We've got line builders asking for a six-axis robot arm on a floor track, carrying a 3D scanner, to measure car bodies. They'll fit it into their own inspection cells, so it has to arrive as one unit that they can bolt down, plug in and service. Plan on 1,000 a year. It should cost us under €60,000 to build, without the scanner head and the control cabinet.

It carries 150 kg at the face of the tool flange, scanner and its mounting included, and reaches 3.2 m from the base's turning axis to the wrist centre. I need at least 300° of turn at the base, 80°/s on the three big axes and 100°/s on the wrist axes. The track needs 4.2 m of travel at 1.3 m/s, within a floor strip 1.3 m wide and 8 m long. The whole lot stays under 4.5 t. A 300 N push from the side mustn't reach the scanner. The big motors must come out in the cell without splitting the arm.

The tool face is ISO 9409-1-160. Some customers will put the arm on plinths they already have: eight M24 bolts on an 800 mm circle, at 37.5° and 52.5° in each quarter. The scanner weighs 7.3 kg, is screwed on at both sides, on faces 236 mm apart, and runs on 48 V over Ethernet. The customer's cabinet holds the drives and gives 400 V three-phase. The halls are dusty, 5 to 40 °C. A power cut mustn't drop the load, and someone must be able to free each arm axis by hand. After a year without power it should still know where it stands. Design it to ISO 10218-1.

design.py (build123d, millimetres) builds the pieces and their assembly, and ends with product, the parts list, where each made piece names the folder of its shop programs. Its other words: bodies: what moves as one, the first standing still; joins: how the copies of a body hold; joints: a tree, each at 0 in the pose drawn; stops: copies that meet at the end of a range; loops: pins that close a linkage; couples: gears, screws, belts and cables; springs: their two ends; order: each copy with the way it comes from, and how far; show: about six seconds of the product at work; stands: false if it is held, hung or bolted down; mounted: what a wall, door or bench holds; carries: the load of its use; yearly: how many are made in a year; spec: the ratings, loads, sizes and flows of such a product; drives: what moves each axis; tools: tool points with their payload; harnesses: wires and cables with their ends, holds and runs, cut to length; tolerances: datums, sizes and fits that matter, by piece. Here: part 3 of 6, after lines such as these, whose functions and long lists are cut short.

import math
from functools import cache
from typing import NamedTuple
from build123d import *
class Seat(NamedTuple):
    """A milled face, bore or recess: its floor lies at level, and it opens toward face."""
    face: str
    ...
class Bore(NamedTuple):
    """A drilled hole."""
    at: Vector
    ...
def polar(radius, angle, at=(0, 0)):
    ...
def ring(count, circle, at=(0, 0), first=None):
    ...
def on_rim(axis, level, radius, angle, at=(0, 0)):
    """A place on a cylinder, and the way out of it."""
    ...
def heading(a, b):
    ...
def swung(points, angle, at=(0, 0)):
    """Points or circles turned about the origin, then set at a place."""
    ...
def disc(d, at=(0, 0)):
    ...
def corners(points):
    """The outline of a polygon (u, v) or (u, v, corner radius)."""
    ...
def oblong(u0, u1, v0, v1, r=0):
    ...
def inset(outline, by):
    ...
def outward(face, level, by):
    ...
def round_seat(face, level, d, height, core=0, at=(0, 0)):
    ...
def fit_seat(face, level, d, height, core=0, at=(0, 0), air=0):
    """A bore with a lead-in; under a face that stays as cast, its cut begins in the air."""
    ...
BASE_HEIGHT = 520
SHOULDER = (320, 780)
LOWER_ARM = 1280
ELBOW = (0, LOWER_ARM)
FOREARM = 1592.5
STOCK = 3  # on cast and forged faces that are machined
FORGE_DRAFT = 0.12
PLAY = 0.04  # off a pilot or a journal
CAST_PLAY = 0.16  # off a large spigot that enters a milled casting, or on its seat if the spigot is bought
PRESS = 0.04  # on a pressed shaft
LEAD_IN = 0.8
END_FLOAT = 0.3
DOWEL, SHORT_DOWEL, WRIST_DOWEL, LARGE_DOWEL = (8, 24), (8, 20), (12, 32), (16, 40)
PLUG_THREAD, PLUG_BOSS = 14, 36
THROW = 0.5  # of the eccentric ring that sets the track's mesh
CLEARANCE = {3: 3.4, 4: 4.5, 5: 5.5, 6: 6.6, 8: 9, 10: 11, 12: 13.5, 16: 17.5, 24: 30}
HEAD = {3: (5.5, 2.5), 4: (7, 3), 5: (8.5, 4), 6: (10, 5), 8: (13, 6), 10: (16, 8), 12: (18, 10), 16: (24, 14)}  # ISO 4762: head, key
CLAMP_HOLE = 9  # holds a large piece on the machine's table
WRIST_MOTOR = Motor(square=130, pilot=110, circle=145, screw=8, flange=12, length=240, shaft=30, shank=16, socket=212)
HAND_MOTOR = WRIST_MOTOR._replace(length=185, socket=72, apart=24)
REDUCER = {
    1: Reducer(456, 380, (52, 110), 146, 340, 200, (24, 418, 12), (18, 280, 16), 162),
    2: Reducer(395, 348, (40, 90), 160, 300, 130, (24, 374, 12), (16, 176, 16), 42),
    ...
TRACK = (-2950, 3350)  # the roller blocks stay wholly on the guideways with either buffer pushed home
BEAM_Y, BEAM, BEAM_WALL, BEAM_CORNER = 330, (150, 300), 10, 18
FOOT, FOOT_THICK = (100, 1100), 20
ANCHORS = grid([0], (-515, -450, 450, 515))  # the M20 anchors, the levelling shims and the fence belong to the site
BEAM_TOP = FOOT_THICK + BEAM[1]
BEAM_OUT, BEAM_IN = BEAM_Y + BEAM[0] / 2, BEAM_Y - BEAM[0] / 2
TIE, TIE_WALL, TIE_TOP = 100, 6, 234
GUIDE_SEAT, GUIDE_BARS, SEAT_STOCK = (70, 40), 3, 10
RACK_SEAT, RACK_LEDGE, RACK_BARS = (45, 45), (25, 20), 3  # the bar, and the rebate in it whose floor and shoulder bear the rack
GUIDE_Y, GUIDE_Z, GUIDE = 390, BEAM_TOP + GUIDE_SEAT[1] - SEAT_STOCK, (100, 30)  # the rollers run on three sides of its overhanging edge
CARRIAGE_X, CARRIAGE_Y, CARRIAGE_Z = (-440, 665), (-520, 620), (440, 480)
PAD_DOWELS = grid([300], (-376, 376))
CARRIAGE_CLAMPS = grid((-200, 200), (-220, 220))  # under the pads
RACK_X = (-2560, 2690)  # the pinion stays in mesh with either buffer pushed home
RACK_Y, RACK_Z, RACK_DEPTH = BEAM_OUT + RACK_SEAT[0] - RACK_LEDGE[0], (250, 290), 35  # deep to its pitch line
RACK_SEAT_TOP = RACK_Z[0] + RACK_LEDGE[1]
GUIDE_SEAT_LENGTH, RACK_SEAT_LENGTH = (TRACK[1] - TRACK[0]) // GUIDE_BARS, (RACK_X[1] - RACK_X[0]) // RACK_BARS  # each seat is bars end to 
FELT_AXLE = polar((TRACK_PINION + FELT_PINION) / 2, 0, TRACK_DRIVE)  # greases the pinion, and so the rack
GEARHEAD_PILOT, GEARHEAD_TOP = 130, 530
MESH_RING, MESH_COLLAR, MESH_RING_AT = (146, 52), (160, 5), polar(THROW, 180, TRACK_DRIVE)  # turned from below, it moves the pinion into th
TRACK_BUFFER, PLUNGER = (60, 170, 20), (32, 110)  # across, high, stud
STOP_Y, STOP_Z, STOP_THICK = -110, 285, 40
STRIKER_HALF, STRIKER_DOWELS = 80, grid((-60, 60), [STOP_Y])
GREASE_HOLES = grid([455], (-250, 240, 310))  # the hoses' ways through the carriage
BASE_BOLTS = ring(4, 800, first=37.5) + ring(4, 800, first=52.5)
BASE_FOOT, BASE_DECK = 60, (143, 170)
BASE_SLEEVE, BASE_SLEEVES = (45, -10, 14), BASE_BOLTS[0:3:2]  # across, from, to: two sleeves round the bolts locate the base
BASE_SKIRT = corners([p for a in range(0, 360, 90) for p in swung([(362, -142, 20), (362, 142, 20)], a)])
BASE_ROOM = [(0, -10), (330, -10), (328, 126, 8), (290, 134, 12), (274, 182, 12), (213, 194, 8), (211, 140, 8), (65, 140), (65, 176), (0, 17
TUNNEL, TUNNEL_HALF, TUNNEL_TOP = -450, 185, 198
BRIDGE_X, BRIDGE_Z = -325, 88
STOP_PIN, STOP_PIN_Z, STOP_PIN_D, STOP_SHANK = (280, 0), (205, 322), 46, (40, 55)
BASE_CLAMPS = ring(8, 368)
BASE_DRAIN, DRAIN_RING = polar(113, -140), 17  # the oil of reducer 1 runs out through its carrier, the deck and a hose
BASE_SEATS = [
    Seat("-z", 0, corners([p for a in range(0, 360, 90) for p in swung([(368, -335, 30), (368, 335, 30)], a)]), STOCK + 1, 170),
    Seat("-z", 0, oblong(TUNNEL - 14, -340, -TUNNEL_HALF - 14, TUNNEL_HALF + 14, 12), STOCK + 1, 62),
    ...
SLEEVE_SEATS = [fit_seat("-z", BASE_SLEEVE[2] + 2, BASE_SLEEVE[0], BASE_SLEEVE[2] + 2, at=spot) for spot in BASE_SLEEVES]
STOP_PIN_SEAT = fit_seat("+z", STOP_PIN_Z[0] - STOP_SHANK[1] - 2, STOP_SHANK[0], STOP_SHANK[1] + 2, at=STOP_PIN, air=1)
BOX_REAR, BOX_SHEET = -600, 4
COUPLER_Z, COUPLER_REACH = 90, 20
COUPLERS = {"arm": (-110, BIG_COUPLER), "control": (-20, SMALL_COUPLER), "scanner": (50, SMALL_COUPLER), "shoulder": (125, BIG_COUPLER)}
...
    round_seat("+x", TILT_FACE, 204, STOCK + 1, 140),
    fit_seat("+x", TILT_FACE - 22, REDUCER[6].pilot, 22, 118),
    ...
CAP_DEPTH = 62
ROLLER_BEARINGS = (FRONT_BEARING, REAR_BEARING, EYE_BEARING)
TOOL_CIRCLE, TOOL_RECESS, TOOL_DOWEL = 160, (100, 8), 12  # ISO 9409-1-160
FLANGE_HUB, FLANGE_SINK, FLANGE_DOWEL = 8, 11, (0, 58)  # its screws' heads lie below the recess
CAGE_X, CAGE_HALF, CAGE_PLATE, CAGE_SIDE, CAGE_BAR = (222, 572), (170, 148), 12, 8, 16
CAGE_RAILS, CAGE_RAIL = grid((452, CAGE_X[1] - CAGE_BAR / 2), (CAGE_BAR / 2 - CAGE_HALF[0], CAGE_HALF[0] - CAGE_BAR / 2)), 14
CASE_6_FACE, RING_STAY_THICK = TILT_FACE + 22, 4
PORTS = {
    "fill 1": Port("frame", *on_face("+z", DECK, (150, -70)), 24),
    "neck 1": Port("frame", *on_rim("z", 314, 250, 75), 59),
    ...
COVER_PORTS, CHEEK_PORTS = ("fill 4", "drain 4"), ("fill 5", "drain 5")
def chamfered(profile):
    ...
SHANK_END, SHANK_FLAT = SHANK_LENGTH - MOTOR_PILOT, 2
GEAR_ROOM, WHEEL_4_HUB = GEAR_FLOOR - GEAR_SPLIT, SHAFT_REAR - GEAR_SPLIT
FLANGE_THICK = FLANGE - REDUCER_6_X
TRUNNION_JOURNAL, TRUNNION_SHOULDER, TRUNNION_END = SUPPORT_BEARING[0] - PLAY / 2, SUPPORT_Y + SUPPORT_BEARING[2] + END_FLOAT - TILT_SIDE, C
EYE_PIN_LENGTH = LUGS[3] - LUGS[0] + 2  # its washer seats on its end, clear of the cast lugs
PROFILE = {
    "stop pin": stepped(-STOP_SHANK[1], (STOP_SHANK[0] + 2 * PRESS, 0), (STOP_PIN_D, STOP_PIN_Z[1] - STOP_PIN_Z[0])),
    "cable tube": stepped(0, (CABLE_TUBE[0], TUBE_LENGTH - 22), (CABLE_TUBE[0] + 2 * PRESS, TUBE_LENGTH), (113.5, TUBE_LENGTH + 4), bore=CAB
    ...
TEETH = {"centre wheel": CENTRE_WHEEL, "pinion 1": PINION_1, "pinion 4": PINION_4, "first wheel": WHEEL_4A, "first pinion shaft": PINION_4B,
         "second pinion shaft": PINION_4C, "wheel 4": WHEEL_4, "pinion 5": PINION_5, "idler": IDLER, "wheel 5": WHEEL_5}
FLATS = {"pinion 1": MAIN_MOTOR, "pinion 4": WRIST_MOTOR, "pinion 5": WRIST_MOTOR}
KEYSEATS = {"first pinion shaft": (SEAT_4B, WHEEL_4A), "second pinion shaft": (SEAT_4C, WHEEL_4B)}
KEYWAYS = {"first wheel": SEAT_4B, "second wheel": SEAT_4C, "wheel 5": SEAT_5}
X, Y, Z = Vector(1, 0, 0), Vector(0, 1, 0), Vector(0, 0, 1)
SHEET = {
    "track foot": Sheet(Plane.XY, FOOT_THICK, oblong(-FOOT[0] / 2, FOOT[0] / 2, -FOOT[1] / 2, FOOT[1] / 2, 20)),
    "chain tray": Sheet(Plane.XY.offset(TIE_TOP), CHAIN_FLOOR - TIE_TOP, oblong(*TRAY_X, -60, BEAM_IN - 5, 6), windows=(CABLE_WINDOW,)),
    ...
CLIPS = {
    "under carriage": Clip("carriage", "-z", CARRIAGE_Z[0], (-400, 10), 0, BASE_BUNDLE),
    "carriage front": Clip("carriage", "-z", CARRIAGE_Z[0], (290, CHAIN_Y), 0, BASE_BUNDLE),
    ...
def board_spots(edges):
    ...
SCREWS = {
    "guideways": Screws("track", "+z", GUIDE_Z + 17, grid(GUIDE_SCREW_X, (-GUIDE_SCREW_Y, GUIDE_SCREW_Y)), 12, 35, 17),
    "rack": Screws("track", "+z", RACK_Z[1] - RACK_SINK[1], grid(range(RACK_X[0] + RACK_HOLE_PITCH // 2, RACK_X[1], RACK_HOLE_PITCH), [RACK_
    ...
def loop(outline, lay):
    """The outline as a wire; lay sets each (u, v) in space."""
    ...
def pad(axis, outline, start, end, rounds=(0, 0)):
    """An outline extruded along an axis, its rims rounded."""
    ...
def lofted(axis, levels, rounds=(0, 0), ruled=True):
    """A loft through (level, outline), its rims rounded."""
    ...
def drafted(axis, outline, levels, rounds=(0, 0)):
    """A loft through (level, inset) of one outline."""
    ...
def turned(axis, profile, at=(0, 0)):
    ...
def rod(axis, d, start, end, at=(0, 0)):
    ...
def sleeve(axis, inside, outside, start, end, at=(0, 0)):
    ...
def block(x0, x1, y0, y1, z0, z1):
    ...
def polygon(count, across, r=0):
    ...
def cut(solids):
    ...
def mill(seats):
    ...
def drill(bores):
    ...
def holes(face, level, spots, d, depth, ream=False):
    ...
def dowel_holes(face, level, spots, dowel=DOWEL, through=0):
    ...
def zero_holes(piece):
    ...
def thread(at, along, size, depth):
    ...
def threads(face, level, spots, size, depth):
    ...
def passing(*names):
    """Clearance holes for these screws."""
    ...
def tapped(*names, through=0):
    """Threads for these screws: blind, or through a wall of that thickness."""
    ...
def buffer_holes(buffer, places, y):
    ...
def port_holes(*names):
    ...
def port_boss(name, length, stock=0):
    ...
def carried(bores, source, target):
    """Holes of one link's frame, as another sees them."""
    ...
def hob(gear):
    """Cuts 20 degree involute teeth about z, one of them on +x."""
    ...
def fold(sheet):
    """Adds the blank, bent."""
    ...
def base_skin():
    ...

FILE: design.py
@cache
def base_room():
    with BuildPart() as room:
        add([turned("z", BASE_ROOM), drafted("z", BASE_SKIRT, [(-10, 15), (118, 19)], (0, 8))])
        add(pad("x", corners([(-171, -10), (171, -10), (171, 184, 10), (-171, 184, 10)]), TUNNEL - 10, -240))
        cut(pad("z", oblong(BRIDGE_X - 14, BRIDGE_X + 14, -200, 200), BRIDGE_Z, 200))
        cut([pad("z", disc(72, STOP_PIN), 135, 200), port_boss("drain 1", PORTS["drain 1"].depth)])
    return room.part


@cache
def base_casting():
    with BuildPart() as base:
        add(base_skin())
        cut(base_room())
    return base.part


BASE_SEATS += [round_seat("+z", BASE_FOOT, 48, STOCK + 1, at=spot) for spot in BASE_BOLTS]
BASE_CLAMP_HOLES = holes("+z", 180, BASE_CLAMPS, CLAMP_HOLE, 42)
BASE_HOLES = (holes("+z", BASE_FOOT, BASE_BOLTS, CLEARANCE[24], BASE_FOOT + 1) + passing("output 1")
              + tapped("box right", "box left", "box lid", "base earth", through=14) + tapped("clip arm in base", "clip control in base", "clip shoulder in base")
              + [thread(PORTS["drain 1"].at, Y, 20, PORTS["drain 1"].depth + 4)] + threads("-z", BASE_DECK[0] - STOCK, [BASE_DRAIN], 10, 34) + zero_holes("base"))


def make_base():
    with BuildPart() as base:
        add(base_casting())
        mill([*BASE_SEATS, *SLEEVE_SEATS, STOP_PIN_SEAT])
        drill(BASE_CLAMP_HOLES + BASE_HOLES)
    return base.part


def frame_cup():
    """The neck flares out to the deck; its rim is low on the right, and climbs round the front."""
    planes = [Plane((0, 0, h)).location * Rot(0, 0, CUP_RISE) * Rot(0, -tilt, 0) * Rot(0, 0, -CUP_RISE) for h, tilt, _ in CUP]
    outlines = [[(share * u, share * v, NECK - 2 + share * (r - NECK + 2)) for u, v, r in DECK_TOP] for *_, share in CUP]
    with BuildPart() as cup:
        add(Solid.make_loft([plane * loop(outline, Vector) for plane, outline in zip(planes, outlines)]))
        fillet(cup.faces().filter_by(GeomType.PLANE).sort_by(Axis.Z)[-1].edges(), 11)
        cut(drafted("z", DECK_ROOM, [(DECK, 0), (DECK + 100, -8)], (8, 0)))
    return cup.part


@cache
def frame_casting():
    drum = rod("y", 420, 170, 290, SHOULDER)
    with BuildPart() as frame:
        add(frame_cup())
        add(turned("z", [(0, SKIRT - STOCK), (NECK, SKIRT - STOCK), (NECK, 345, 40), (212, DECK, 16), (0, DECK)]))
        add(lofted("z", EAR_ROOT, ruled=False))
        add(turned("z", [(0, 328), (70, 328, 24), (116, 380, 40), (115, MOTOR_1_FACE + STOCK), (0, MOTOR_1_FACE + STOCK)], MOTOR_1))
        add(pad("y", corners([(-302, 292, 8), (-225, 280), (-225, 400), (-302, 420, 8)]), -22, 22))  # meets the stop pin
        add(pad("y", EAR, EAR_FACE - STOCK, EAR_RIM, (8, 10)))
        cut(pad("y", inset(EAR, 26), EAR_WEB, EAR_RIM + 5, (8, 0)))
        cut(pad("y", inset(EAR, 14), BOX_WALL[1], EAR_WEB - 16, (8, 8)).cut(drum, block(-50, 500, 160, 300, 300, DECK + 2)))
        cut([rod("y", GROMMET_HOLE, BOX_WALL[0] - 1, BOX_WALL[1] + 1, spot) for spot, _ in GROMMETS.values()])
        add(pad("y", BOARD_BOX, EAR_WEB - 5, BOARD_BOX_FACE + STOCK))
        cut(pad("y", inset(BOARD_BOX, 16), EAR_WEB, BOARD_BOX_FACE + 10))
        cut(pad("y", inset(BOARD_BOX, 18), EAR_WEB - 20, EAR_WEB + 1).cut(drum))
        add(pad("y", HORN_BEAM, BALANCER_Y - PIVOT_IN - 4, BALANCER_Y + PIVOT_IN + 4, (8, 8)))
        for side, horn in HORNS.items():
            add(lofted("z", horn, ruled=False))
            add(pad("y", [(*PIVOT, HORN_TOP)], BALANCER_Y + side * PIVOT_IN, BALANCER_Y + side * (PIVOT_OUT - 4), (10, 12)))
            add(rod("y", 102, BALANCER_Y + side * (PIVOT_OUT - 10), BALANCER_Y + side * (PIVOT_OUT + STOCK), PIVOT))
        add(pad("y", oblong(-336, -266, 464, 541, 12), POST_FACE, -262, (3, 0)))
        add(pad("y", SHOULDER_STOP, 122, 235, (0, 4)))
        add(pad("y", [(*EAR_LUG, 28), (SHOULDER[0] - 50, 970, 12), (SHOULDER[0] + 65, 970, 12)], *EAR_LUG_Y, (3, 3)))  # for lifting
        add([pad("z", oblong(94, 160, -244, -200, 14), 375, BRACKET_LEVEL, (0, 3)), rod("z", 24, 380, DECK + 24, *FRAME_CLAMPS[DECK + 24])])
        add([port_boss("neck 1", 30), port_boss("drain 2", 100)])
        add(pad("y", [(50, 557, 18), (100, 566, 24)], CLIPS["shoulder on ear"].level, 200))
        add([pad("z", [(*CLIPS[name].spot, 16), (*SCREWS[f"clip {name}"].spots[0], 14)], DECK - 5, CLIPS[name].level, (0, 3)) for name in ("arm on deck", "control on deck")])
        cut(turned("z", [(0, 200), (SKIRT_BORE / 2, 200), (SKIRT_BORE / 2, FRAME_FACE - STOCK), (187, FRAME_FACE - STOCK), (187, 305), (193, 307), (193, 378, 5), (52, 378), (52, 405), (0, 405)]))
        cut(turned("z", [(0, 340), (62, 340, 5), (62, 377), (54, 377), (54, 420), (0, 420)], MOTOR_1))
        cut(turned("y", [(0, 120), (198, 120), (198, EAR_FACE - STOCK), (171, EAR_FACE - STOCK), (171, 237), (178, 239), (178, 256, 8), (54, 256), (54, 300), (0, 300)], SHOULDER))
        cut(rod("y", PIVOT_D[0] - 2 * STOCK, -300, 200, PIVOT))
    return frame.part


FRAME_CLAMP_HOLES = [b for level, spots in FRAME_CLAMPS.items() for b in holes("+z", level, spots, CLAMP_HOLE, min(88, level - 326))]
FRAME_HOLES = (tapped("case 1", "motor 1", "case 2", "board lid", "battery", "right pivot", "left pivot", "hose post", "hose plate", "harness bracket", "clip arm on deck", "clip control on deck", "clip shoulder on ear")
               + tapped("motor 2") + port_holes("fill 1", "neck 1", "fill 2", "level 2", "drain 2") + zero_holes("frame")
               + holes("+y", EAR_LUG_Y[1], [EAR_LUG], 22, 26) + threads("+y", EAR_RIM, EAR_HOLES, 10, 16))


def make_frame():
    with BuildPart() as frame:
        add(frame_casting())
        mill(FRAME_SEATS)
        drill(FRAME_CLAMP_HOLES + FRAME_HOLES)
    return frame.part


@cache
def lower_arm_casting():
    wall = ARM_WALL
    with BuildPart() as room:
        add(lofted("y", [(ARM_IN - wall, inset(ARM, wall + 14)), (ARM_IN - 26, inset(ARM, wall + 1)), (ARM_CREASE + 7, inset(ARM, wall + 3)), (ARM_OUT + wall, inset(ARM_CROWN, 8))]))
        cut([rod("y", 2 * HUB_POCKET[2] + 26, -400, 0, HUB_POCKET[:2]), block(-300, 300, -400, 0, -300, 70), block(-300, 300, -400, 0, LOWER_ARM - 70, 1500)])
        cut([rod("y", 2 * (TOP_POCKET + wall + 2), -400, 0, ELBOW), rod("y", 2 * (TOP_STEP + wall), TOP_FACE - wall, 0, ELBOW)])
        cut(drafted("y", ARM_RECESS, [(ARM_IN, -wall - 2), (RECESS_FLOOR - wall, 12 - wall)]))
        for x, z in ELBOW_STRIKES:
            toe = x - math.copysign(STOP_RIB_REACH, x)
            cut(pad("z", corners([(x, ARM_IN), (x, STOP_RIB_FOOT), (toe, RECESS_FLOOR), (toe, ARM_IN)]), z - STOP_RIB / 2, z + STOP_RIB / 2))
        cut([drafted("y", disc(52, spot), [(level, 0), (outward(face, level, -18), 12)]) for (face, level), spots in USER_HOLES.items() for spot in spots])
    with BuildPart() as arm:
        add(lofted("y", [(ARM_IN, inset(ARM, 2)), (ARM_WIDEST, ARM), (ARM_CREASE, inset(ARM, 3)), (ARM_OUT, ARM_CROWN)], (20, 0)))
        add(lofted("y", BARREL))
        add([pad("y", [(*EYE, 48), (-40, 0, 80)], *LUGS[k:k + 2], (4, 4)) for k in (0, 2)])
        add([pad("y", swung(corners([(side * x, *rest) for x, *rest in outline]), turn), *span, (2, 2)) for side, turn in SHOULDER_LUGS for outline, span in ((LUG_WEB, LUG_Y[:2]), (LUG_HEAD, (LUG_Y[1] - 10, LUG_Y[2])))])
        add(pad("y", [(*ARM_TAB, 20), (ARM_TAB[0] + 50, ARM_TAB[1], 36)], -258, -242, (2, 2)))
        cut(room.part)
        cut(lofted("y", [(-182, inset(BARREL[0][1], 30)), (BARREL[1][0] - 6, inset(BARREL[1][1], 16)), (HUB_FLOOR - STOCK, inset(BARREL[2][1], 14))]))
        cut(drafted("y", [HUB_POCKET], [(ARM_OUT - 5, 0), (-180, 2)], (0, 10)))
        cut(drafted("y", ARM[:1], [(ARM_OUT + 12, 34), (ARM_CREASE, 17), (-196, 15)], (0, 8)).cut(block(-300, 300, -400, 0, 56, 300), rod("y", 84, -400, 0, EYE)))  # thins the hub's rim
        cut(drafted("y", [(*ELBOW, TOP_POCKET)], [(ARM_OUT - 5, -3), (TOP_FLOOR - STOCK, 0)], (0, 3)))
        cut(drafted("y", ARM_RECESS, [(ARM_IN + 2, 0), (RECESS_FLOOR, 12)], (0, 5)))
        cut(pad("y", disc(2 * TOP_STEP, ELBOW), TOP_FACE + STOCK, -150, (5, 0)))
        cut([rod("y", REDUCER[2].spigot - 2 * STOCK, HUB_FACE - 12, 100), rod("y", REDUCER[3].spigot - 2 * STOCK, TOP_FACE - 12, -150, ELBOW), rod("y", 34, -110, 20, EYE)])
        cut([drafted("y", disc(34, spot), [(ARM_OUT - 1, 0), (ARM_OUT + USER_DISH, 3)]) for spot in USER_HOLES["-y", ARM_OUT]])
        cut(drafted("y", disc(36, ARM_SPOT), [(ARM_OUT - 1, 0), (ARM_OUT + 1.5, 2)]))
        cut(rod("y", 56, ARM_OUT - 5, LUGS[0] - 4, EYE))  # the eye pin's way in
        cut([pad("z", oblong(-20, 125, -326, -200, 30), 60, 190), pad("z", oblong(-40, 40, -322, -246, 20), LOWER_ARM - 150, LOWER_ARM - 90)])  # harness ports
        cut([pad("y", [(x, z - 13, 28), (x, z + 13, 28)], ARM_IN - 20, ARM_IN + 5) for x, z in ARM_WINDOWS])
    return arm.part


HUB_SPOT_FACES = [round_seat("-y", HUB_FLOOR, 26, STOCK + 1, at=spot) for spot in SCREWS["output 2"].spots]

LOWER_ARM_CLAMP_HOLES = [b for level, spots in ARM_CLAMPS.items() for b in holes("-y", level, spots, CLAMP_HOLE, 32)]
LOWER_ARM_HOLES = (passing("output 2", "output 3") + tapped("elbow bracket") + buffer_holes(SHOULDER_BUFFER, SHOULDER_BUFFERS, SHOULDER_BUFFER_Y) + zero_holes("lower arm") + holes("-y", -258, [ARM_TAB], 16, 18)
                   + tapped("clip lower arm", "clip upper window", "clamp 3", "clamp 4", through=ARM_WALL)
                   + [b for side, spots in USER_HOLES.items() for b in threads(*side, spots, 12, 22)])


def make_lower_arm():
    with BuildPart() as arm:
        add(lower_arm_casting())
        mill(LOWER_ARM_SEATS + HUB_SPOT_FACES)
        drill(LOWER_ARM_CLAMP_HOLES + LOWER_ARM_HOLES)
    return arm.part


@cache
def arm_housing_casting():
    with BuildPart() as housing:
        add(turned("x", HOUSING_TUBE, TUBE_AXIS))
        add(pad("x", GEAR_CASE, GEAR_SPLIT - STOCK, GEAR_FRONT, (0, 18)))
        add([rod("x", 172, GEAR_FRONT - 12, MOTOR_4_FACE + STOCK, MOTOR_4), pad("x", disc(66, SHAFT_4B), GEAR_FRONT - 5, GEAR_FRONT + 6, (0, 3))])
        add(turned("y", DRUM))
        add([pad("x", disc(42, spot), GEAR_FRONT - 30, GEAR_FRONT - 16, (3, 3)) for spot in CASE_CLAMPS])
        add([pad("y", ELBOW_LUG, -160, -80), pad("y", ELBOW_STOP, -222, -140, (4, 4))])
        cut(pad("y", corners([(184, 150, 6), (232, 138, 6), (232, 176, 6), (184, 194, 6)]), -230, -150))
        cut([rod("y", 336, -230, DRUM_FACE - STOCK), rod("x", 216, HOUSING_NOSE + STOCK, 300, TUBE_AXIS)])
        add([drafted("z", disc(44, spot), [(285, 0), (CARRIER_LEVEL, 5)]) for spot in CARRIER_BOSSES])
        add(pad("z", oblong(205, 246, -42, -10, 8), 280, CLIPS["housing top"].level))
        add([pad("z", oblong(-204, -176, 40, 84, 10), CLIPS["gear case"].level, -10, (2, 2)), pad("z", oblong(-196, -184, 44, 80, 5), -14, 55)])
        add([pad("z", oblong(-36, 0, 34, 86, 12), CLIPS["housing drum"].level, -100, (3, 0)), port_boss("fill 3", 28), port_boss("drain 3", 45)])
        cut(turned("x", HOUSING_ROOM, TUBE_AXIS).cut(turned("y", [(r and r - 2, h) for r, h, *_ in DRUM])))
        cut(turned("y", DRUM_ROOM))
        cut(pad("x", inset(GEAR_CASE, GEAR_LAND), GEAR_SPLIT - 10, GEAR_FLOOR, (0, 4)))
        cut(rod("x", 36, GEAR_FLOOR - 5, 0, MOTOR_4))
    return housing.part


HOUSING_CLAMP_HOLES = holes("+x", GEAR_FRONT, CASE_CLAMPS, CLAMP_HOLE, 32)
HOUSING_HOLES = (tapped("case 3", "motor 3", "motor 4", "gear cover", "carrier", "clip housing top", "clip housing drum", "clip gear case")
                 + buffer_holes(ELBOW_BUFFER, ELBOW_BUFFERS, ELBOW_BUFFER_Y) + port_holes("fill 3", "drain 3") + zero_holes("arm housing"))
HOUSING_DOWEL_HOLES = dowel_holes("-x", GEAR_SPLIT, COVER_DOWELS)


def make_arm_housing():
    with BuildPart() as housing:
        add(arm_housing_casting())
        mill(HOUSING_SEATS)
        drill(HOUSING_CLAMP_HOLES + HOUSING_HOLES + HOUSING_DOWEL_HOLES)
    return housing.part


@cache
def gear_cover_casting():
    with BuildPart() as room:
        add(drafted("x", GEAR_CASE, [(GEAR_SPLIT + 10, GEAR_LAND), (GEAR_REAR + 8, GEAR_LAND + 3)], (0, 24)))
        cut(drafted("x", disc(CABLE_LID, TUBE_AXIS), [(GEAR_SPLIT + 12, 0), (GEAR_REAR, -3)]))
        cut([drafted("x", disc(d, spot), [(GEAR_SPLIT + 12, 0), (GEAR_REAR, -2)]) for spot, d in ((SHAFT_4B, 70), (SHAFT_4C, 84))])
        cut([drafted("x", disc(34, spot), [(GEAR_SPLIT + 12, 0), (GEAR_REAR, -2)]) for spot, _ in COVER_FLUTES])  # walls behind the screws' flutes
        cut([drafted("x", disc(40, tuple(PORTS[name].at)[1:]), [(GEAR_REAR + PLUG_THREAD, 0), (GEAR_REAR, -2)]) for name in COVER_PORTS])
    with BuildPart() as cover:
        add(drafted("x", GEAR_CASE, [(GEAR_SPLIT + STOCK, 0), (GEAR_REAR, 3)], (0, COVER_ROUND)))
        add([port_boss(name, 22, STOCK) for name in COVER_PORTS])
        cut(room.part)
        add(drafted("x", disc(CABLE_LID, TUBE_AXIS), [(GEAR_REAR + 1, -1), (GEAR_REAR - STOCK, 0)]))
        cut(drafted("x", disc(CABLE_ROOM, TUBE_AXIS), [(CABLE_FLOOR, 0), (GEAR_REAR - 5, -2)], (2, 0)))
        cut(drafted("x", disc(140, TUBE_AXIS), [(GEAR_SPLIT + 10, 0), (CABLE_FLOOR - 1, 2)]))
    return cover.part


GEAR_COVER_SEATS = [
    Seat("+x", GEAR_SPLIT, inset(GEAR_CASE, -3), STOCK + 1, 150),
    fit_seat("+x", GEAR_SPLIT - REAR_SEAL[2], REAR_SEAL[1], REAR_SEAL[2], 120, TUBE_AXIS),
    fit_seat("+x", GEAR_SPLIT - FIRST_BEARING.width - END_FLOAT, FIRST_BEARING.outside - PRESS / 2, FIRST_BEARING.width + END_FLOAT, at=SHAFT_4B),
    round_seat("+x", GEAR_SPLIT - FIRST_BEARING.width - 1.5, 38, 1.5, at=SHAFT_4B),
    fit_seat("+x", GEAR_SPLIT - SECOND_BEARING.width - END_FLOAT, SECOND_BEARING.outside - PRESS / 2, SECOND_BEARING.width + END_FLOAT, at=SHAFT_4C),
    round_seat("+x", GEAR_SPLIT - SECOND_BEARING.width - 1.5, 43, 1.5, at=SHAFT_4C),
    *[Seat("-x", SCREWS["gear cover"].level, [(*spot, 9), (*polar(16, turn, spot), 9)], 30, 9) for spot, turn in COVER_FLUTES],
    round_seat("-x", GEAR_REAR, CABLE_LID + 6, STOCK + 1, CABLE_ROOM, TUBE_AXIS),
    *[round_seat("-x", PORTS[name].at.X, PLUG_BOSS + 2, STOCK + 1, at=tuple(PORTS[name].at)[1:]) for name in COVER_PORTS],
]
GEAR_COVER_HOLES = passing("gear cover") + tapped("cable lid") + port_holes(*COVER_PORTS)
GEAR_COVER_DOWEL_HOLES = dowel_holes("+x", GEAR_SPLIT, COVER_DOWELS[1:])
# The dowel near the gears' bearings sits in a hole, and the far one in a slot that points at it
GEAR_COVER_SLOT = Seat("+x", GEAR_SPLIT - 14, [(*polar(end, heading(*COVER_DOWELS), COVER_DOWELS[0]), (DOWEL[0] + PLAY) / 2) for end in (-0.5, 0.5)], 14, DOWEL[0] / 2)


def make_gear_cover():
    with BuildPart() as cover:
        add(gear_cover_casting())
        mill([*GEAR_COVER_SEATS, GEAR_COVER_SLOT])
        drill(GEAR_COVER_HOLES + GEAR_COVER_DOWEL_HOLES)
    return cover.part


@cache
def tubular_shaft_skin():
    with BuildPart() as skin:
        add(turned("x", SHAFT_SKIN))
        add([drafted("y", SHAFT_WINDOW, [(side * 60, -14), (side * SHAFT_PAD, -2)], (0, 2)) for side in (1, -1)])
        add([drafted("y", disc(40, SHAFT_BOSS), [(side * 80, -5), (side * (SHAFT_PAD + 3), 0)], (0, 2)) for side in (1, -1)])
    return skin.part


@cache
def tubular_shaft_casting():
    with BuildPart() as shaft:
        add(tubular_shaft_skin())
        cut(turned("x", SHAFT_ROOM))
        cut(pad("y", inset(SHAFT_WINDOW, 20), 50, 100))
    return shaft.part


SHAFT_MOUTH = [(60, SHAFT_FRONT - 6), (TUBE_PILOT / 2, SHAFT_FRONT - 6), (TUBE_PILOT / 2, SHAFT_FRONT), (116, SHAFT_FRONT)]
SHAFT_THREAD, SHAFT_RELIEF = (LOCK_NUT[0], 2), (101, -133, -128)
TUBULAR_SHAFT_HOLES = (tapped("wheel 4", "extender rear") + tapped("window cover", through=14) + dowel_holes("-x", SHAFT_REAR, WHEEL_DOWELS) + zero_holes("tubular shaft")
                       + threads("-y", -SHAFT_PAD, SCREWS["window cover"].spots, 5, 12) + [b for face, side in (("+y", 1), ("-y", -1)) for b in threads(face, side * (SHAFT_PAD + 3), [SHAFT_BOSS], 12, 18)]
                       + threads("+z", *COLLAR_HOLES["tubular shaft"], 8, 12))


def make_tubular_shaft():
    with BuildPart() as shaft:
        add(tubular_shaft_casting())
        cut(turned("x", [(0, SHAFT_REAR), *SHAFT_TURNED, (96, -200), (0, -200)]))
        cut(sleeve("x", SHAFT_RELIEF[0], 120, *SHAFT_RELIEF[1:]))
        cut(turned("x", [*SHAFT_MOUTH, (116, 700), (60, 700)]))
        drill(TUBULAR_SHAFT_HOLES)
    return shaft.part


@cache
def extender_skin():
    with BuildPart() as skin:
        add(turned("x", EXTENDER_SKIN))
    return skin.part


@cache
def extender_room():
    with BuildPart() as room:
        add(turned("x", EXTENDER_ROOM))
    return room.part


@cache
def extender_casting():
    with BuildPart() as extender:
        add(extender_skin())
        cut(extender_room())
    return extender.part


def extender_end(face, out):
    """Spigot and flange face at one end."""
    r = (TUBE_PILOT - CAST_PLAY) / 2
    return [(60, face + 5 * out), (r - LEAD_IN, face + 5 * out), (r, face + (5 - LEAD_IN) * out), (r, face), (116, face)]


EXTENDER_BACKS = [(SCREWS["extender rear"].level, 1), (FOREARM + SCREWS["extender front"].level, -1)]
EXTENDER_HOLES = passing("extender rear") + [b._replace(at=b.at + Vector(FOREARM, 0, 0)) for b in passing("extender front")] + threads("+z", *COLLAR_HOLES["extender"], 8, 12)


def make_extender():
    with BuildPart() as extender:
        add(extender_casting())
        for face, out in ((SHAFT_FRONT, -1), (EXTENDER_END, 1)):
            cut(turned("x", [*extender_end(face, out), (116, face + 20 * out), (60, face + 20 * out)]))
        cut([sleeve("x", 174, 240, back, back + 5 * out) for back, out in EXTENDER_BACKS])
        drill(EXTENDER_HOLES)
    return extender.part


@cache
def wrist_fork_casting():
    with BuildPart() as fork:
        add(lofted("y", FORK))
        add(turned("x", FORK_NECK))
        cut(lofted("z", [(h, oblong(FORK_ROOT - back, 300, -CHEEK_IN, CHEEK_IN, 70)) for h, back in ((-150, 50), (-95, 0), (95, 0), (150, 50))]))
        add([drafted("z", disc(30, spot), [(outward(face, level, -26), -5), (level, 0)], (0, 3)) for face, level, spot in FORK_BOSSES])
        add(drafted("x", oblong(-20, 20, -34, 34, 14), [(FORK_ROOT - 2, 0), (FORK_ROOT + 7, 2)], (0, 3)))
        cut(pad("y", MOTOR_ROOM, MOTOR_5_FACE + STOCK, 200, (4, 0)))
        cut(pad("y", [(-335, -61, 40), (-335, 61, 40), (-430, 39, 58), (-430, -39, 58)], -104, 112, (14, 14)))
        cut(turned("x", [(0, -560), (66, -560), (66, -516), (84, -508, 6), (96, -478, 15), (96, -460), (0, -460)]))
        add(pad("x", NECK_LUG, NECK_FLOOR - STOCK, NECK_FLOOR + 20, (0, 3)))
        cut(pad("y", inset(CABLE_CHEEK, 18), CABLE_5_FLOOR, 200, (5, 0)))
        add(drafted("y", disc(156), [(CABLE_5_FLOOR - 2, 0), (SUPPORT_Y + 17, 2)]))
        add(pad("y", oblong(-270, -240, -14, 32, 10), CABLE_5_FLOOR - 2, CLIPS["cable cheek"].level))
        cut(pad("y", inset(GEAR_CHEEK, 22), -200, GEAR_5_FLOOR, (0, 3)))
        cut(pad("y", [(-60, -96, 20), (-60, 96, 20), (-290, 74, 20), (-290, -74, 20)], -158, -116, (5, 5)).cut(*[rod("y", 40, -160, -110, spot) for spot in IDLERS], rod("y", 256, -160, -110),
                 block(-400, -286, -160, MOTOR_5_FACE + STOCK + 4, -100, 100)))
        add([rod("y", 28, GEARS_5_Y + IDLER.end - STOCK, GEAR_5_FLOOR + 2, spot) for spot in IDLERS])
        cut(turned("y", [(0, -175), (109, -175), (109, -133), (89, -133), (89, 0), (58, 0), (58, 119), (59.5, 119), (59.5, 150), (0, 150)]))
        cut(rod("y", WRIST_MOTOR.pilot - 2 * STOCK, -175, -130, MOTOR_5))
    return fork.part


FORK_HOLES = (tapped("extender front", "motor 5", "case 5", "idler studs", "gear cheek", "cable cheek", "clip cable cheek", "wrist bracket") + zero_holes("wrist fork")
              + dowel_holes("-y", CASE_5_FACE, CASE_5_DOWELS)
              + [b for face, level, spot in FORK_BOSSES for b in threads(face, level, [spot], 10, 14)])
FORK_SEATS += [fit_seat("-y", GEARS_5_Y + 24, BEARING_6204[0], 10, at=spot) for spot in IDLERS]


def make_wrist_fork():
    with BuildPart() as fork:
        add(wrist_fork_casting())
        mill(FORK_SEATS)
        drill(FORK_HOLES)
    return fork.part


@cache
def cheek_cover_casting(side):
    outline = CABLE_CHEEK if side > 0 else GEAR_CHEEK
    with BuildPart() as cover:
        add(drafted("y", outline, [(side * (CHEEK_OUT - STOCK), 0), (side * (CHEEK_OUT + 8), 0.6)], (0, 2)))
        add(drafted("y", outline, [(side * (CHEEK_OUT + 4), 16), (side * (CHEEK_OUT + 15), 18), (side * CROWN, 48)], (0, 12)))
        cut(drafted("y", outline, [(side * (CHEEK_OUT - 5), 22), (side * (CHEEK_OUT + 12), 23), (side * (CROWN - 5), 49)]))
        if side < 0:
            cut(drafted("y", disc(132), [(-CROWN - 1, 0), (-CROWN + 1.5, 3)]))  # the badge's dish
            add([drafted("y", disc(PLUG_BOSS, tuple(PORTS[name].at)[::2]), [(-CROWN - STOCK, 3), (-CROWN + 6, 0), (-CROWN + PLUG_THREAD, 1)]) for name in CHEEK_PORTS])
            cut([drafted("y", disc(44, spot), [(-CROWN - 1, 0), (-CROWN + 1.5, 2)]) for spot in GEAR_CHEEK_SPOTS])
        else:
            add([drafted("y", disc(22, spot), [(CROWN - 3, -1), (CROWN - 16, 0)]) for spot in CABLE_CHEEK_SPOTS])
    return cover.part


CHEEK_COVER_SEATS = {-1: [Seat("+y", -CHEEK_OUT, inset(GEAR_CHEEK, -3), STOCK + 1, 30)], 1: [Seat("-y", CHEEK_OUT, inset(CABLE_CHEEK, -3), STOCK + 1, 30)]}
CHEEK_SPOT_FACES = [round_seat("-y", -CROWN, PLUG_BOSS - 2, STOCK + 1, at=tuple(PORTS[name].at)[::2]) for name in CHEEK_PORTS]
GEAR_CHEEK_HOLES = passing("gear cheek") + port_holes(*CHEEK_PORTS)
CABLE_CHEEK_HOLES = passing("cable cheek") + threads("+y", CROWN, CABLE_CHEEK_SPOTS, 8, 9)


def make_wrist_gear_cover():
    with BuildPart() as cover:
        add(cheek_cover_casting(-1))
        mill(CHEEK_COVER_SEATS[-1] + CHEEK_SPOT_FACES)
        drill(GEAR_CHEEK_HOLES)
    return cover.part


def make_wrist_cable_cover():
    with BuildPart() as cover:
        add(cheek_cover_casting(1))
        mill(CHEEK_COVER_SEATS[1])
        drill(CABLE_CHEEK_HOLES)
    return cover.part


@cache
def tilt_housing_casting():
    with BuildPart() as housing:
        add(pad("x", TILT_BODY, TILT_REAR - STOCK, 90, (0, 8)))
        add(turned("x", [(0, 52), (80, 52), (99, 94, 15), (99, TILT_FACE + STOCK), (0, TILT_FACE + STOCK)]))
        add([drafted("y", disc(172), [(side * 50, -2), (side * (TILT_SIDE + STOCK), 0)]).cut(block(-100, 100, -100, 100, 83, 100), block(-100, 100, -100, 100, -100, -83)) for side in (1, -1)])
        cut(pad("x", TILT_ROOM, TILT_REAR - 10, MOTOR_6_FACE - STOCK))
        cut(turned("x", [(0, 62), (52, 62), (52, 97), (58, 97), (60, 103), (75, 103, 2), (75, 150), (0, 150)]))
        cut(rod("y", 60, 60, 110))
    return housing.part


TILT_SEATS += [Seat("-x", MOTOR_6_FACE, inset(TILT_ROOM, 1), STOCK + 1, 58), fit_seat("-x", MOTOR_6_FACE + 2, HAND_MOTOR.pilot, 2, 82)]
TILT_HOLES = tapped("output 5", "trunnion", "motor cap", "case 6", "ring stays")
TILT_DOWEL_HOLES = dowel_holes("-y", -TILT_SIDE, OUTPUT_5_DOWELS, WRIST_DOWEL)
MOTOR_6_HOLES = tapped("motor 6") + zero_holes("tilt housing") + [b for face, level, spot in TILT_PLUGS for b in threads(face, level, [spot], 10, 24)]


def make_tilt_housing():
    with BuildPart() as housing:
        add(tilt_housing_casting())
        mill(TILT_SEATS)
        drill(TILT_HOLES + TILT_DOWEL_HOLES + MOTOR_6_HOLES)
    return housing.part


@cache
def motor_cap_casting():
    top, spots = TILT_REAR - CAP_DEPTH, SCREWS["motor cap"].spots
    flutes = [[(*spot, 7), (*polar(30, heading((0, 0), spot), spot), 9)] for spot in spots]
    with BuildPart() as cap:
        add(drafted("x", TILT_BODY, [(TILT_REAR + STOCK, 0), (top, 6)], (0, 22)))
        cut(drafted("x", TILT_BODY, [(TILT_REAR + 5, 5), (top + 5, 11)], (0, 17)).cut(*[drafted("x", f, [(TILT_REAR + 6, -4), (top, -9)]) for f in flutes]))
        cut([drafted("x", f, [(SCREWS["motor cap"].level - 1.5, 0), (top - 1, -4)]) for f in flutes])
    return cap.part


MOTOR_CAP_SEATS = [Seat("+x", TILT_REAR, inset(TILT_BODY, -3), STOCK + 1, 28),
                   *[Seat("-x", SCREWS["motor cap"].level, [(*spot, 6), (*polar(8, heading((0, 0), spot), spot), 6)], STOCK, 6) for spot in SCREWS["motor cap"].spots]]


def make_motor_cap():
    with BuildPart() as cap:
        add(motor_cap_casting())
        mill(MOTOR_CAP_SEATS)
        drill(passing("motor cap"))
    return cap.part


@cache
def board_lid_casting():
    with BuildPart() as lid:
        add(drafted("y", BOARD_BOX, [(BOARD_BOX_FACE - STOCK, 0), (SCREWS["board lid"].level + 1.5, 0.6)], (0, 2)))
        add(drafted("y", BOARD_BOX, [(BOARD_BOX_FACE + 4, 13.5), (BOARD_LID_TOP, 15)], (0, 7)))
        cut(drafted("y", BOARD_BOX, [(BOARD_BOX_FACE - 5, 17.5), (BOARD_LID_TOP - 5, 19)], (0, 3)))
        add([drafted("y", disc(9, spot), [(BOARD_LEVEL, 0), (BOARD_LID_TOP - 3, -1)]) for name in ("measuring board", "brake board") for spot in SCREWS[name].spots])
        cut(drafted("y", BUTTON_SLOT, [(BOARD_LID_TOP - 6, 0), (BOARD_LID_TOP + 1, -0.3)]))
    return lid.part


BOARD_LID_SEATS = [Seat("-y", BOARD_BOX_FACE, inset(BOARD_BOX, -3), STOCK + 1, 26),
                   *[Seat("+y", SCREWS["board lid"].level, [(*spot, 5.4), (*polar(8, turn, spot), 5.4)], STOCK, 5.4) for spot, turn in zip(SCREWS["board lid"].spots, (*BOARD_CORNERS, 180, 90))]]
BOARD_LID_HOLES = passing("board lid") + tapped("measuring board", "brake board")


def make_board_lid():
    with BuildPart() as lid:
        add(board_lid_casting())
        mill(BOARD_LID_SEATS)
        drill(BOARD_LID_HOLES)
    return lid.part


@cache
def balancer_housing_skin():
    with BuildPart() as can:
        add(turned("x", CAN))
        add([drafted("y", disc(120), [(side * 140, 0), (side * (CAN_BOSS + STOCK), 12)]) for side in (1, -1)])
        add(drafted("y", [(*CAN_LUG, 20), (CAN_LUG[0], 140, 34)], [(-7, 0.5), (0, 0), (7, 0.5)]))  # for lifting
        cut([block(-230, -150, side * 180, side * 220, -150, 150) for side in (1, -1)])
    return can.part


PIVOT_BUSH = (PIVOT_D[1], 50, 25)
CAN_SEATS = [
    round_seat("-x", CAN_REAR, 400, STOCK + 1, 286),
    round_seat("+x", CAN_NOSE, 208, STOCK + 1, 70),
    round_seat("+x", 333, 90, CAN_NOSE - 333, 52),
    *[seat for face, side in (("+y", 1), ("-y", -1)) for seat in (round_seat(face, side * CAN_BOSS, 104, STOCK + 1), fit_seat(face, side * (CAN_BOSS - PIVOT_BUSH[2]), PIVOT_BUSH[1], PIVOT_BUSH[2]))],
]
CAN_HOLES = tapped("balancer lid", "guide sleeve") + holes("+y", 7, [CAN_LUG], 20, 16)


def make_balancer_housing():
    with BuildPart() as can:
        add(balancer_housing_skin())
        cut(turned("x", CAN_ROOM))
        mill(CAN_SEATS)
        drill(CAN_HOLES)
    return can.part


# ================================================================ turned pieces and gears
@cache
def make_turned(name):
    with BuildPart() as piece:
        add(turned("z", PROFILE[name]))
        mill(TURNED_SEATS.get(name, []))
        drill(TURNED_HOLES.get(name, []))
    return piece.part


TOOL_DOWEL_SPOT = polar(TOOL_CIRCLE / 2, 90)
SPRING_GROOVES = [round_seat("+z", 0, outside + 2 * SPRING_PLAY, SPRING_RIDGE, outside - 2 * (wire + SPRING_PLAY)) for outside, wire, _ in (SPRINGS["middle"], SPRINGS["inner"])]
SPRING_CLAMPS = ring(4, 102)
TURNED_SEATS = {
    "piston": SPRING_GROOVES,
    "spring seat": SPRING_GROOVES,
    "trunnion": [Seat("+z", TRUNNION_END - DRUM_NOTCH, outline, DRUM_NOTCH, land) for outline, land in ((oblong(-DRUM_FLAT - 22, -DRUM_FLAT, -24, 24, 10), 11), (oblong(-66, -5, 18, 68, 10), 25))],
    "mesh ring": [fit_seat("+z", -MESH_RING[1] - 1, GEARHEAD_PILOT, MESH_RING[1] + 1, GEARHEAD_PILOT - 38, (THROW, 0))],
    "tool flange": [round_seat("+z", SCREWS["output 6"].grip, 18, FLANGE_SINK, at=spot) for spot in SCREWS["output 6"].spots],
}
TURNED_HOLES = {
    "mesh ring": [Bore(at, -out, 6, 5) for at, out in (on_rim("z", 6 - MESH_RING[1], MESH_RING[0] / 2, a) for a in range(0, 360, 60))],  # for a pin spanner
    "piston rod": [Bore(at, -out, 10, 10) for at, out in (on_rim("z", ROD_LENGTH - 10, ROD_D / 2, a) for a in (90, 270))],  # for a pin spanner
    "piston": holes("+z", SPRING_RIDGE, SPRING_CLAMPS, CLAMP_HOLE, SPRING_RIDGE + PISTON_THICK + 1),
    "spring seat": holes("+z", SPRING_RIDGE, SPRING_CLAMPS, CLAMP_HOLE, SPRING_RIDGE + SEAT_THICK + 1),
    "centre wheel": holes("+z", 14, SCREWS["centre wheel"].spots, CLEARANCE[8], 11),
    "wheel 4": holes("+z", WHEEL_4_HUB, SCREWS["wheel 4"].spots, CLEARANCE[8], 17) + dowel_holes("+z", WHEEL_4_HUB, WHEEL_DOWELS, through=16),
    "trunnion": (holes("+z", TRUNNION, SCREWS["trunnion"].spots, CLEARANCE[6], TRUNNION + 1)
                 + threads("-x", -DRUM_FLAT, [(z, y - TILT_SIDE) for y, z in SCREWS["clip cable drum"].spots], 6, 12)),
    "pivot pin": holes("-z", -10, ring(4, PIVOT_CIRCLE), CLEARANCE[8], 11),
    "guide sleeve": holes("+z", 12, SCREWS["guide sleeve"].spots, CLEARANCE[8], 13),
    "balancer cap": holes("+z", CAP_HEIGHT, SCREWS["balancer cap"].spots, CLEARANCE[6], CAP_SHEET + 1),
    "eye pin": threads("+z", EYE_PIN_LENGTH, [(0, 0)], 12, 20),
    "tool flange": (holes("-z", 0, SCREWS["output 6"].spots, CLEARANCE[10], 12) + threads("+z", FLANGE_THICK, ring(12, TOOL_CIRCLE, first=90)[1:], 12, FLANGE_THICK - FLANGE_HUB + 4)
                    + holes("+z", FLANGE_THICK, [TOOL_DOWEL_SPOT], TOOL_DOWEL, 14, ream=True) + dowel_holes("-z", 0, [FLANGE_DOWEL]) + zero_holes("tool flange")),
}


def shank_flat(motor, shift=0):
    return block(motor.shank / 2 - SHANK_FLAT, motor.shank, -motor.shank, motor.shank, shift + SHANK_END - 18, shift + SHANK_END + 3)


def key_outline(key, wheel):
    middle, reach = (wheel.start + wheel.end) / 2, (key.long - key.wide) / 2
    return [(0, middle - reach, key.wide / 2), (0, middle + reach, key.wide / 2)]


@cache
def make_gear(name):
    """Teeth on a turned blank, and the flat, keyseat or keyway that carries its torque."""
    with BuildPart() as gear:
        add(make_turned(name))
        if name in FLATS:
            cut(shank_flat(FLATS[name]))
        if name in KEYSEATS:
            seat, wheel = KEYSEATS[name]
            cut(pad("x", key_outline(KEYS[seat], wheel), seat / 2 - KEYS[seat].sunk, seat))
        if name in KEYWAYS:
            key = KEYS[KEYWAYS[name]]
            cut(block(0, KEYWAYS[name] / 2 + key.proud, -key.wide / 2, key.wide / 2, TEETH[name].start, TEETH[name].end))
        hob(TEETH[name])
    return gear.part


# ================================================================ sheet, plate and sawn pieces
CARRIAGE_CLAMP_HOLES = holes("+z", CARRIAGE_Z[1], CARRIAGE_CLAMPS, CLAMP_HOLE, 41)

SHEET_HOLES = {
    "track foot": holes("+z", FOOT_THICK, ANCHORS, 22, FOOT_THICK + 1),
    "chain tray": passing("tray") + tapped("chain foot", "clip chain foot"),
    "carriage": (CARRIAGE_CLAMP_HOLES + passing("roller blocks", "striker") + tapped("pads", "gearhead", "chain bracket", "pump", "distributor")
                 + tapped(*[f"clip {name}" for name, c in CLIPS.items() if c.link == "carriage" and name != "chain head"]) + threads("-z", CARRIAGE_Z[0], [FELT_AXLE], 10, 20)
                 + dowel_holes("+z", CARRIAGE_Z[1], PAD_DOWELS + swung(PAD_DOWELS, 180), LARGE_DOWEL) + dowel_holes("-z", CARRIAGE_Z[0], STRIKER_DOWELS, LARGE_DOWEL, through=CARRIAGE_Z[1] - CARRIAGE_Z[0])
                 + holes("+z", CARRIAGE_Z[1], GREASE_HOLES, 20, 41) + zero_holes("carriage")),
    "striker": tapped("striker") + dowel_holes("+z", CARRIAGE_Z[0], STRIKER_DOWELS, LARGE_DOWEL),
    "end stop": threads("+x", STOP_THICK / 2, [(STOP_Y, STOP_Z)], TRACK_BUFFER[2], STOP_THICK + 3),
    "robot pad": [b for b in passing("pads") + threads("+z", BASE_HEIGHT, BASE_BOLTS, 24, 46) if b.at.X > 0] + dowel_holes("-z", CARRIAGE_Z[1], PAD_DOWELS, LARGE_DOWEL, through=BASE_HEIGHT - CARRIAGE_Z[1]),
    "chain bracket": passing("chain bracket") + tapped("chain head", "clip chain head"),
    "connector box": passing("box right", "box left") + tapped("couplers") + [b for y, c in COUPLERS.values() for b in holes("-x", BOX_REAR, [(y, COUPLER_Z)], c[0] + 1, BOX_SHEET + 1)],
    "box lid": passing("box lid"),
    "hose post": passing("hose post") + carried(tapped("clamp 2"), "post top", "frame"),
    "hose plate": passing("hose plate") + tapped("clamp 1"),
    "harness bracket": passing("harness bracket") + tapped("clip shoulder bracket"),
    "elbow bracket": passing("elbow bracket") + tapped("clip elbow axis"),
    "wrist bracket": passing("wrist bracket") + tapped("clip wrist neck"),
    "retractor carrier": passing("carrier", "retractor below") + tapped("retractor"),
    "hose arm": passing("hose arm") + tapped("clamp 5", "clip hose arm"),
    "ring stay": [b._replace(depth=RING_STAY_THICK + 1) for b in passing("ring stays", "feed-through top") if b.at.Z > 0],
    "balancer lid": passing("balancer lid") + tapped("balancer cap", through=LID_THICK) + threads("-x", CAN_REAR - LID_THICK, ring(4, 160, first=0), 10, LID_THICK + 3),  # for the press tool
    "cable lid": passing("cable lid"),
    "window cover": passing("window cover"),
    "cage plate": passing("tool") + tapped("cage top", "cage bottom") + holes("-x", CAGE_X[0], [TOOL_DOWEL_SPOT], TOOL_DOWEL, CAGE_PLATE + 2, ream=True),
    "cage side": passing("cage top", "rails top", "stays top"),
    "scanner stay": passing("scanner right") + [b for b in tapped("stays top", "stays bottom") if b.at.Y < 0],
}
SHEET_SEATS = {
    "carriage": [round_seat("+z", CARRIAGE_Z[1] - MESH_COLLAR[1], MESH_COLLAR[0], MESH_COLLAR[1], MESH_COLLAR[0] - 38, MESH_RING_AT),
                 fit_seat("+z", CARRIAGE_Z[0] - 1, MESH_RING[0], CARRIAGE_Z[1] - CARRIAGE_Z[0] - MESH_COLLAR[1] + 1, MESH_RING[0] - 38, MESH_RING_AT)],
    "robot pad": [fit_seat("+z", BASE_HEIGHT + BASE_SLEEVE[1], BASE_SLEEVE[0], -BASE_SLEEVE[1], at=BASE_SLEEVES[0])],
}


@cache
def make_sheet(name):
    with BuildPart() as piece:
        fold(SHEET[name])
        drill(SHEET_HOLES.get(name, []))
        mill(SHEET_SEATS.get(name, []))
    return piece.part


BEAM_HOLES = {1: tapped("track earth", through=BEAM_WALL), -1: zero_holes("track beam")}
GUIDE_SEAT_X, RACK_SEAT_X = (TRACK[0], TRACK[0] + GUIDE_SEAT_LENGTH), (RACK_X[0], RACK_X[0] + RACK_SEAT_LENGTH)
GUIDE_SEAT_HOLES = [b for b in tapped("guideways") if b.at.Y > 0 and b.at.X < GUIDE_SEAT_X[1]]
RACK_SEAT_HOLES = [b for b in tapped("rack") if b.at.X < RACK_SEAT_X[1]]
TIE_HOLES = threads("+z", TIE / 2, [(0, SCREWS["tray"].spots[0][1])], 6, 9)
CAGE_RAIL_HOLES = threads("+z", CAGE_HALF[1], [(0, 0)], 6, 14) + threads("-z", -CAGE_HALF[1], [(0, 0)], 6, 14)


def make_track_beam(side):
    section = oblong(side * BEAM_Y - BEAM[0] / 2, side * BEAM_Y + BEAM[0] / 2, FOOT_THICK, BEAM_TOP, BEAM_CORNER)
    with BuildPart() as beam:
        add(pad("x", section, *TRACK))
        cut(pad("x", inset(section, BEAM_WALL), *TRACK))
        drill(BEAM_HOLES[side])
    return beam.part


@cache
def make_track_tie():
    section = oblong(-TIE / 2, TIE / 2, -TIE / 2, TIE / 2, 2 * TIE_WALL)
    with BuildPart() as tie:
        add(pad("y", section, -BEAM_IN, BEAM_IN))
        cut(pad("y", inset(section, TIE_WALL), -BEAM_IN, BEAM_IN))
        drill(TIE_HOLES)
    return tie.part


@cache
def make_guideway_seat():
    with BuildPart() as seat:
        add(block(*GUIDE_SEAT_X, BEAM_OUT - GUIDE_SEAT[0], BEAM_OUT, BEAM_TOP, GUIDE_Z))
        drill(GUIDE_SEAT_HOLES)
    return seat.part


@cache
def make_rack_seat():
    with BuildPart() as seat:
        add(block(*RACK_SEAT_X, BEAM_OUT, BEAM_OUT + RACK_SEAT[0], RACK_SEAT_TOP - RACK_SEAT[1], RACK_SEAT_TOP))
        cut(block(*RACK_SEAT_X, RACK_Y, RACK_Y + RACK_LEDGE[0], RACK_Z[0], RACK_SEAT_TOP))
        drill(RACK_SEAT_HOLES)
    return seat.part


@cache
def make_cage_rail():
    with BuildPart() as rail:
        Cylinder(CAGE_RAIL / 2, 2 * CAGE_HALF[1])
        drill(CAGE_RAIL_HOLES)
    return rail.part


EYE_OUTLINE = [(0, 0, EYE_OUTSIDE / 2 + 1), (8 - EYE_SHANK - STOCK, 19, 8), (8 - EYE_SHANK - STOCK, -19, 8)]
EYE_FACES = [*[Seat(face, outward(face, 0, EYE_WIDTH / 2), inset(EYE_OUTLINE, -3), STOCK + 1, EYE_OUTSIDE / 2) for face in ("+z", "-z")], Seat("-x", -EYE_SHANK, oblong(-30, 30, -24, 24, 1), STOCK + 1, 24)]
EYE_SEATS = [fit_seat("+z", -EYE_BEARING[2] / 2, EYE_BEARING[1] - PRESS, (EYE_WIDTH + EYE_BEARING[2]) / 2), round_seat("+z", -EYE_WIDTH / 2 - 1, 73, (EYE_WIDTH - EYE_BEARING[2]) / 2 + 1)]
EYE_GROOVE = round_seat("+z", EYE_BEARING[2] / 2, *CIRCLIP_GROOVE)
EYE_HOLES = threads("-x", -EYE_SHANK, [(0, 0)], ROD_STUD, 40) + threads("+y", 34, [(EYE_LOCK[0], 0)], 8, 24)


def rod_eye_forging():
    half = EYE_WIDTH / 2 + STOCK
    with BuildPart() as forging:
        add(drafted("z", EYE_OUTLINE, [(-half, FORGE_DRAFT * half), (0, 0), (half, FORGE_DRAFT * half)], (3, 3)))
    return forging.part


def make_rod_eye():
    with BuildPart() as eye:
        add(rod_eye_forging())
        mill([*EYE_FACES, *EYE_SEATS, EYE_GROOVE])
        drill(EYE_HOLES)
    return eye.part


def make_spring(name):
    outside, wire, _ = SPRINGS[name]
    return make_ring(outside - 2 * wire, outside, SPRING_FITTED)


def make_board(edges):
    x0, x1, z0, z1 = edges
    with BuildPart() as board:
        Box(x1 - x0, z1 - z0, BOARD_THICK, align=Align.MIN)
        with Locations(*[(x - x0, z - z0) for x, z in board_spots(edges)]):
            Hole(1.6)
    return board.part


# ================================================================ bought: standard parts
@cache
def make_screw(size, length):
    head, key = HEAD[size]
    with BuildPart() as screw:
        add(turned("z", chamfered([(0, -length), (size / 2, -length, min(0.6, 0.12 * size)), (size / 2, 0), (head / 2, 0), (head / 2, size, 0.1 * size), (0, size)])))
        cut(pad("z", polygon(6, key), 0.45 * size, size))
    return screw.part


@cache
def make_base_bolt():
    with BuildPart() as bolt:
        add([rod("z", 24, -100, 0), pad("z", polygon(6, 36), 0, 15)])
    return bolt.part


@cache
def make_ring(inside, outside, width):
    with BuildPart() as piece:
        add(sleeve("z", inside, outside, 0, width))
    return piece.part


def make_ball_bearing(bearing, side):
    """One ring of a sealed deep-groove bearing, DIN 625; the balls count with the outer one."""
    bore, outside, width = bearing
    shoulder = round(bore + 0.32 * (outside - bore), 1)
    return make_ring(bore, shoulder, width) if side == "inner" else make_ring(shoulder + 2 * PLAY, outside, width)


def race(bearing):
    """Radii of the pitch circle and of a ball or roller."""
    bore, outside, _ = bearing
    return (bore + outside) / 4, 0.14 * (outside - bore)


@cache
def make_inner_ring(bearing):
    (bore, _, width), (pitch, r) = bearing, race(bearing)
    with BuildPart() as inner:
        add(turned("z", chamfered([(bore / 2, 0, 0.6), (pitch - 0.6 * r, 0), (pitch - 0.6 * r, width), (bore / 2, width, 0.6)])))
        if bearing in ROLLER_BEARINGS:
            cut(sleeve("z", 2 * (pitch - r) - PLAY, 2 * pitch, 0.2 * width - PLAY, 0.8 * width + PLAY))
        else:
            with Locations((0, 0, width / 2)):
                Torus(pitch, r + PLAY / 2, mode=Mode.SUBTRACT)
    return inner.part


@cache
def make_outer_ring(bearing):
    """With its set of balls or rollers."""
    (_, outside, width), (pitch, r) = bearing, race(bearing)
    with BuildPart() as outer:
        add(turned("z", chamfered([(pitch + 0.6 * r, 0), (outside / 2, 0, 0.6), (outside / 2, width, 0.6), (pitch + 0.6 * r, width)])))
        with Locations((0, 0, width / 2)), PolarLocations(pitch, round(1.9 * pitch / r), 5):
            Cylinder(r, 0.6 * width) if bearing in ROLLER_BEARINGS else Sphere(r)
    return outer.part


@cache
def make_cup(b):
    """A taper roller bearing's outer ring, its back on z = 0."""
    slope, foot = math.tan(math.radians(b.angle)), (Align.CENTER, Align.CENTER, Align.MIN)
    with BuildPart() as cup:
        Cylinder(b.outside / 2, b.cup, align=foot)
        fillet(cup.edges().filter_by(GeomType.CIRCLE).sort_by(Axis.Z)[0], 1)
        Cone(PLAY - b.apex * slope, PLAY + (b.cup - b.apex) * slope, b.cup, align=foot, mode=Mode.SUBTRACT)
    return cup.part
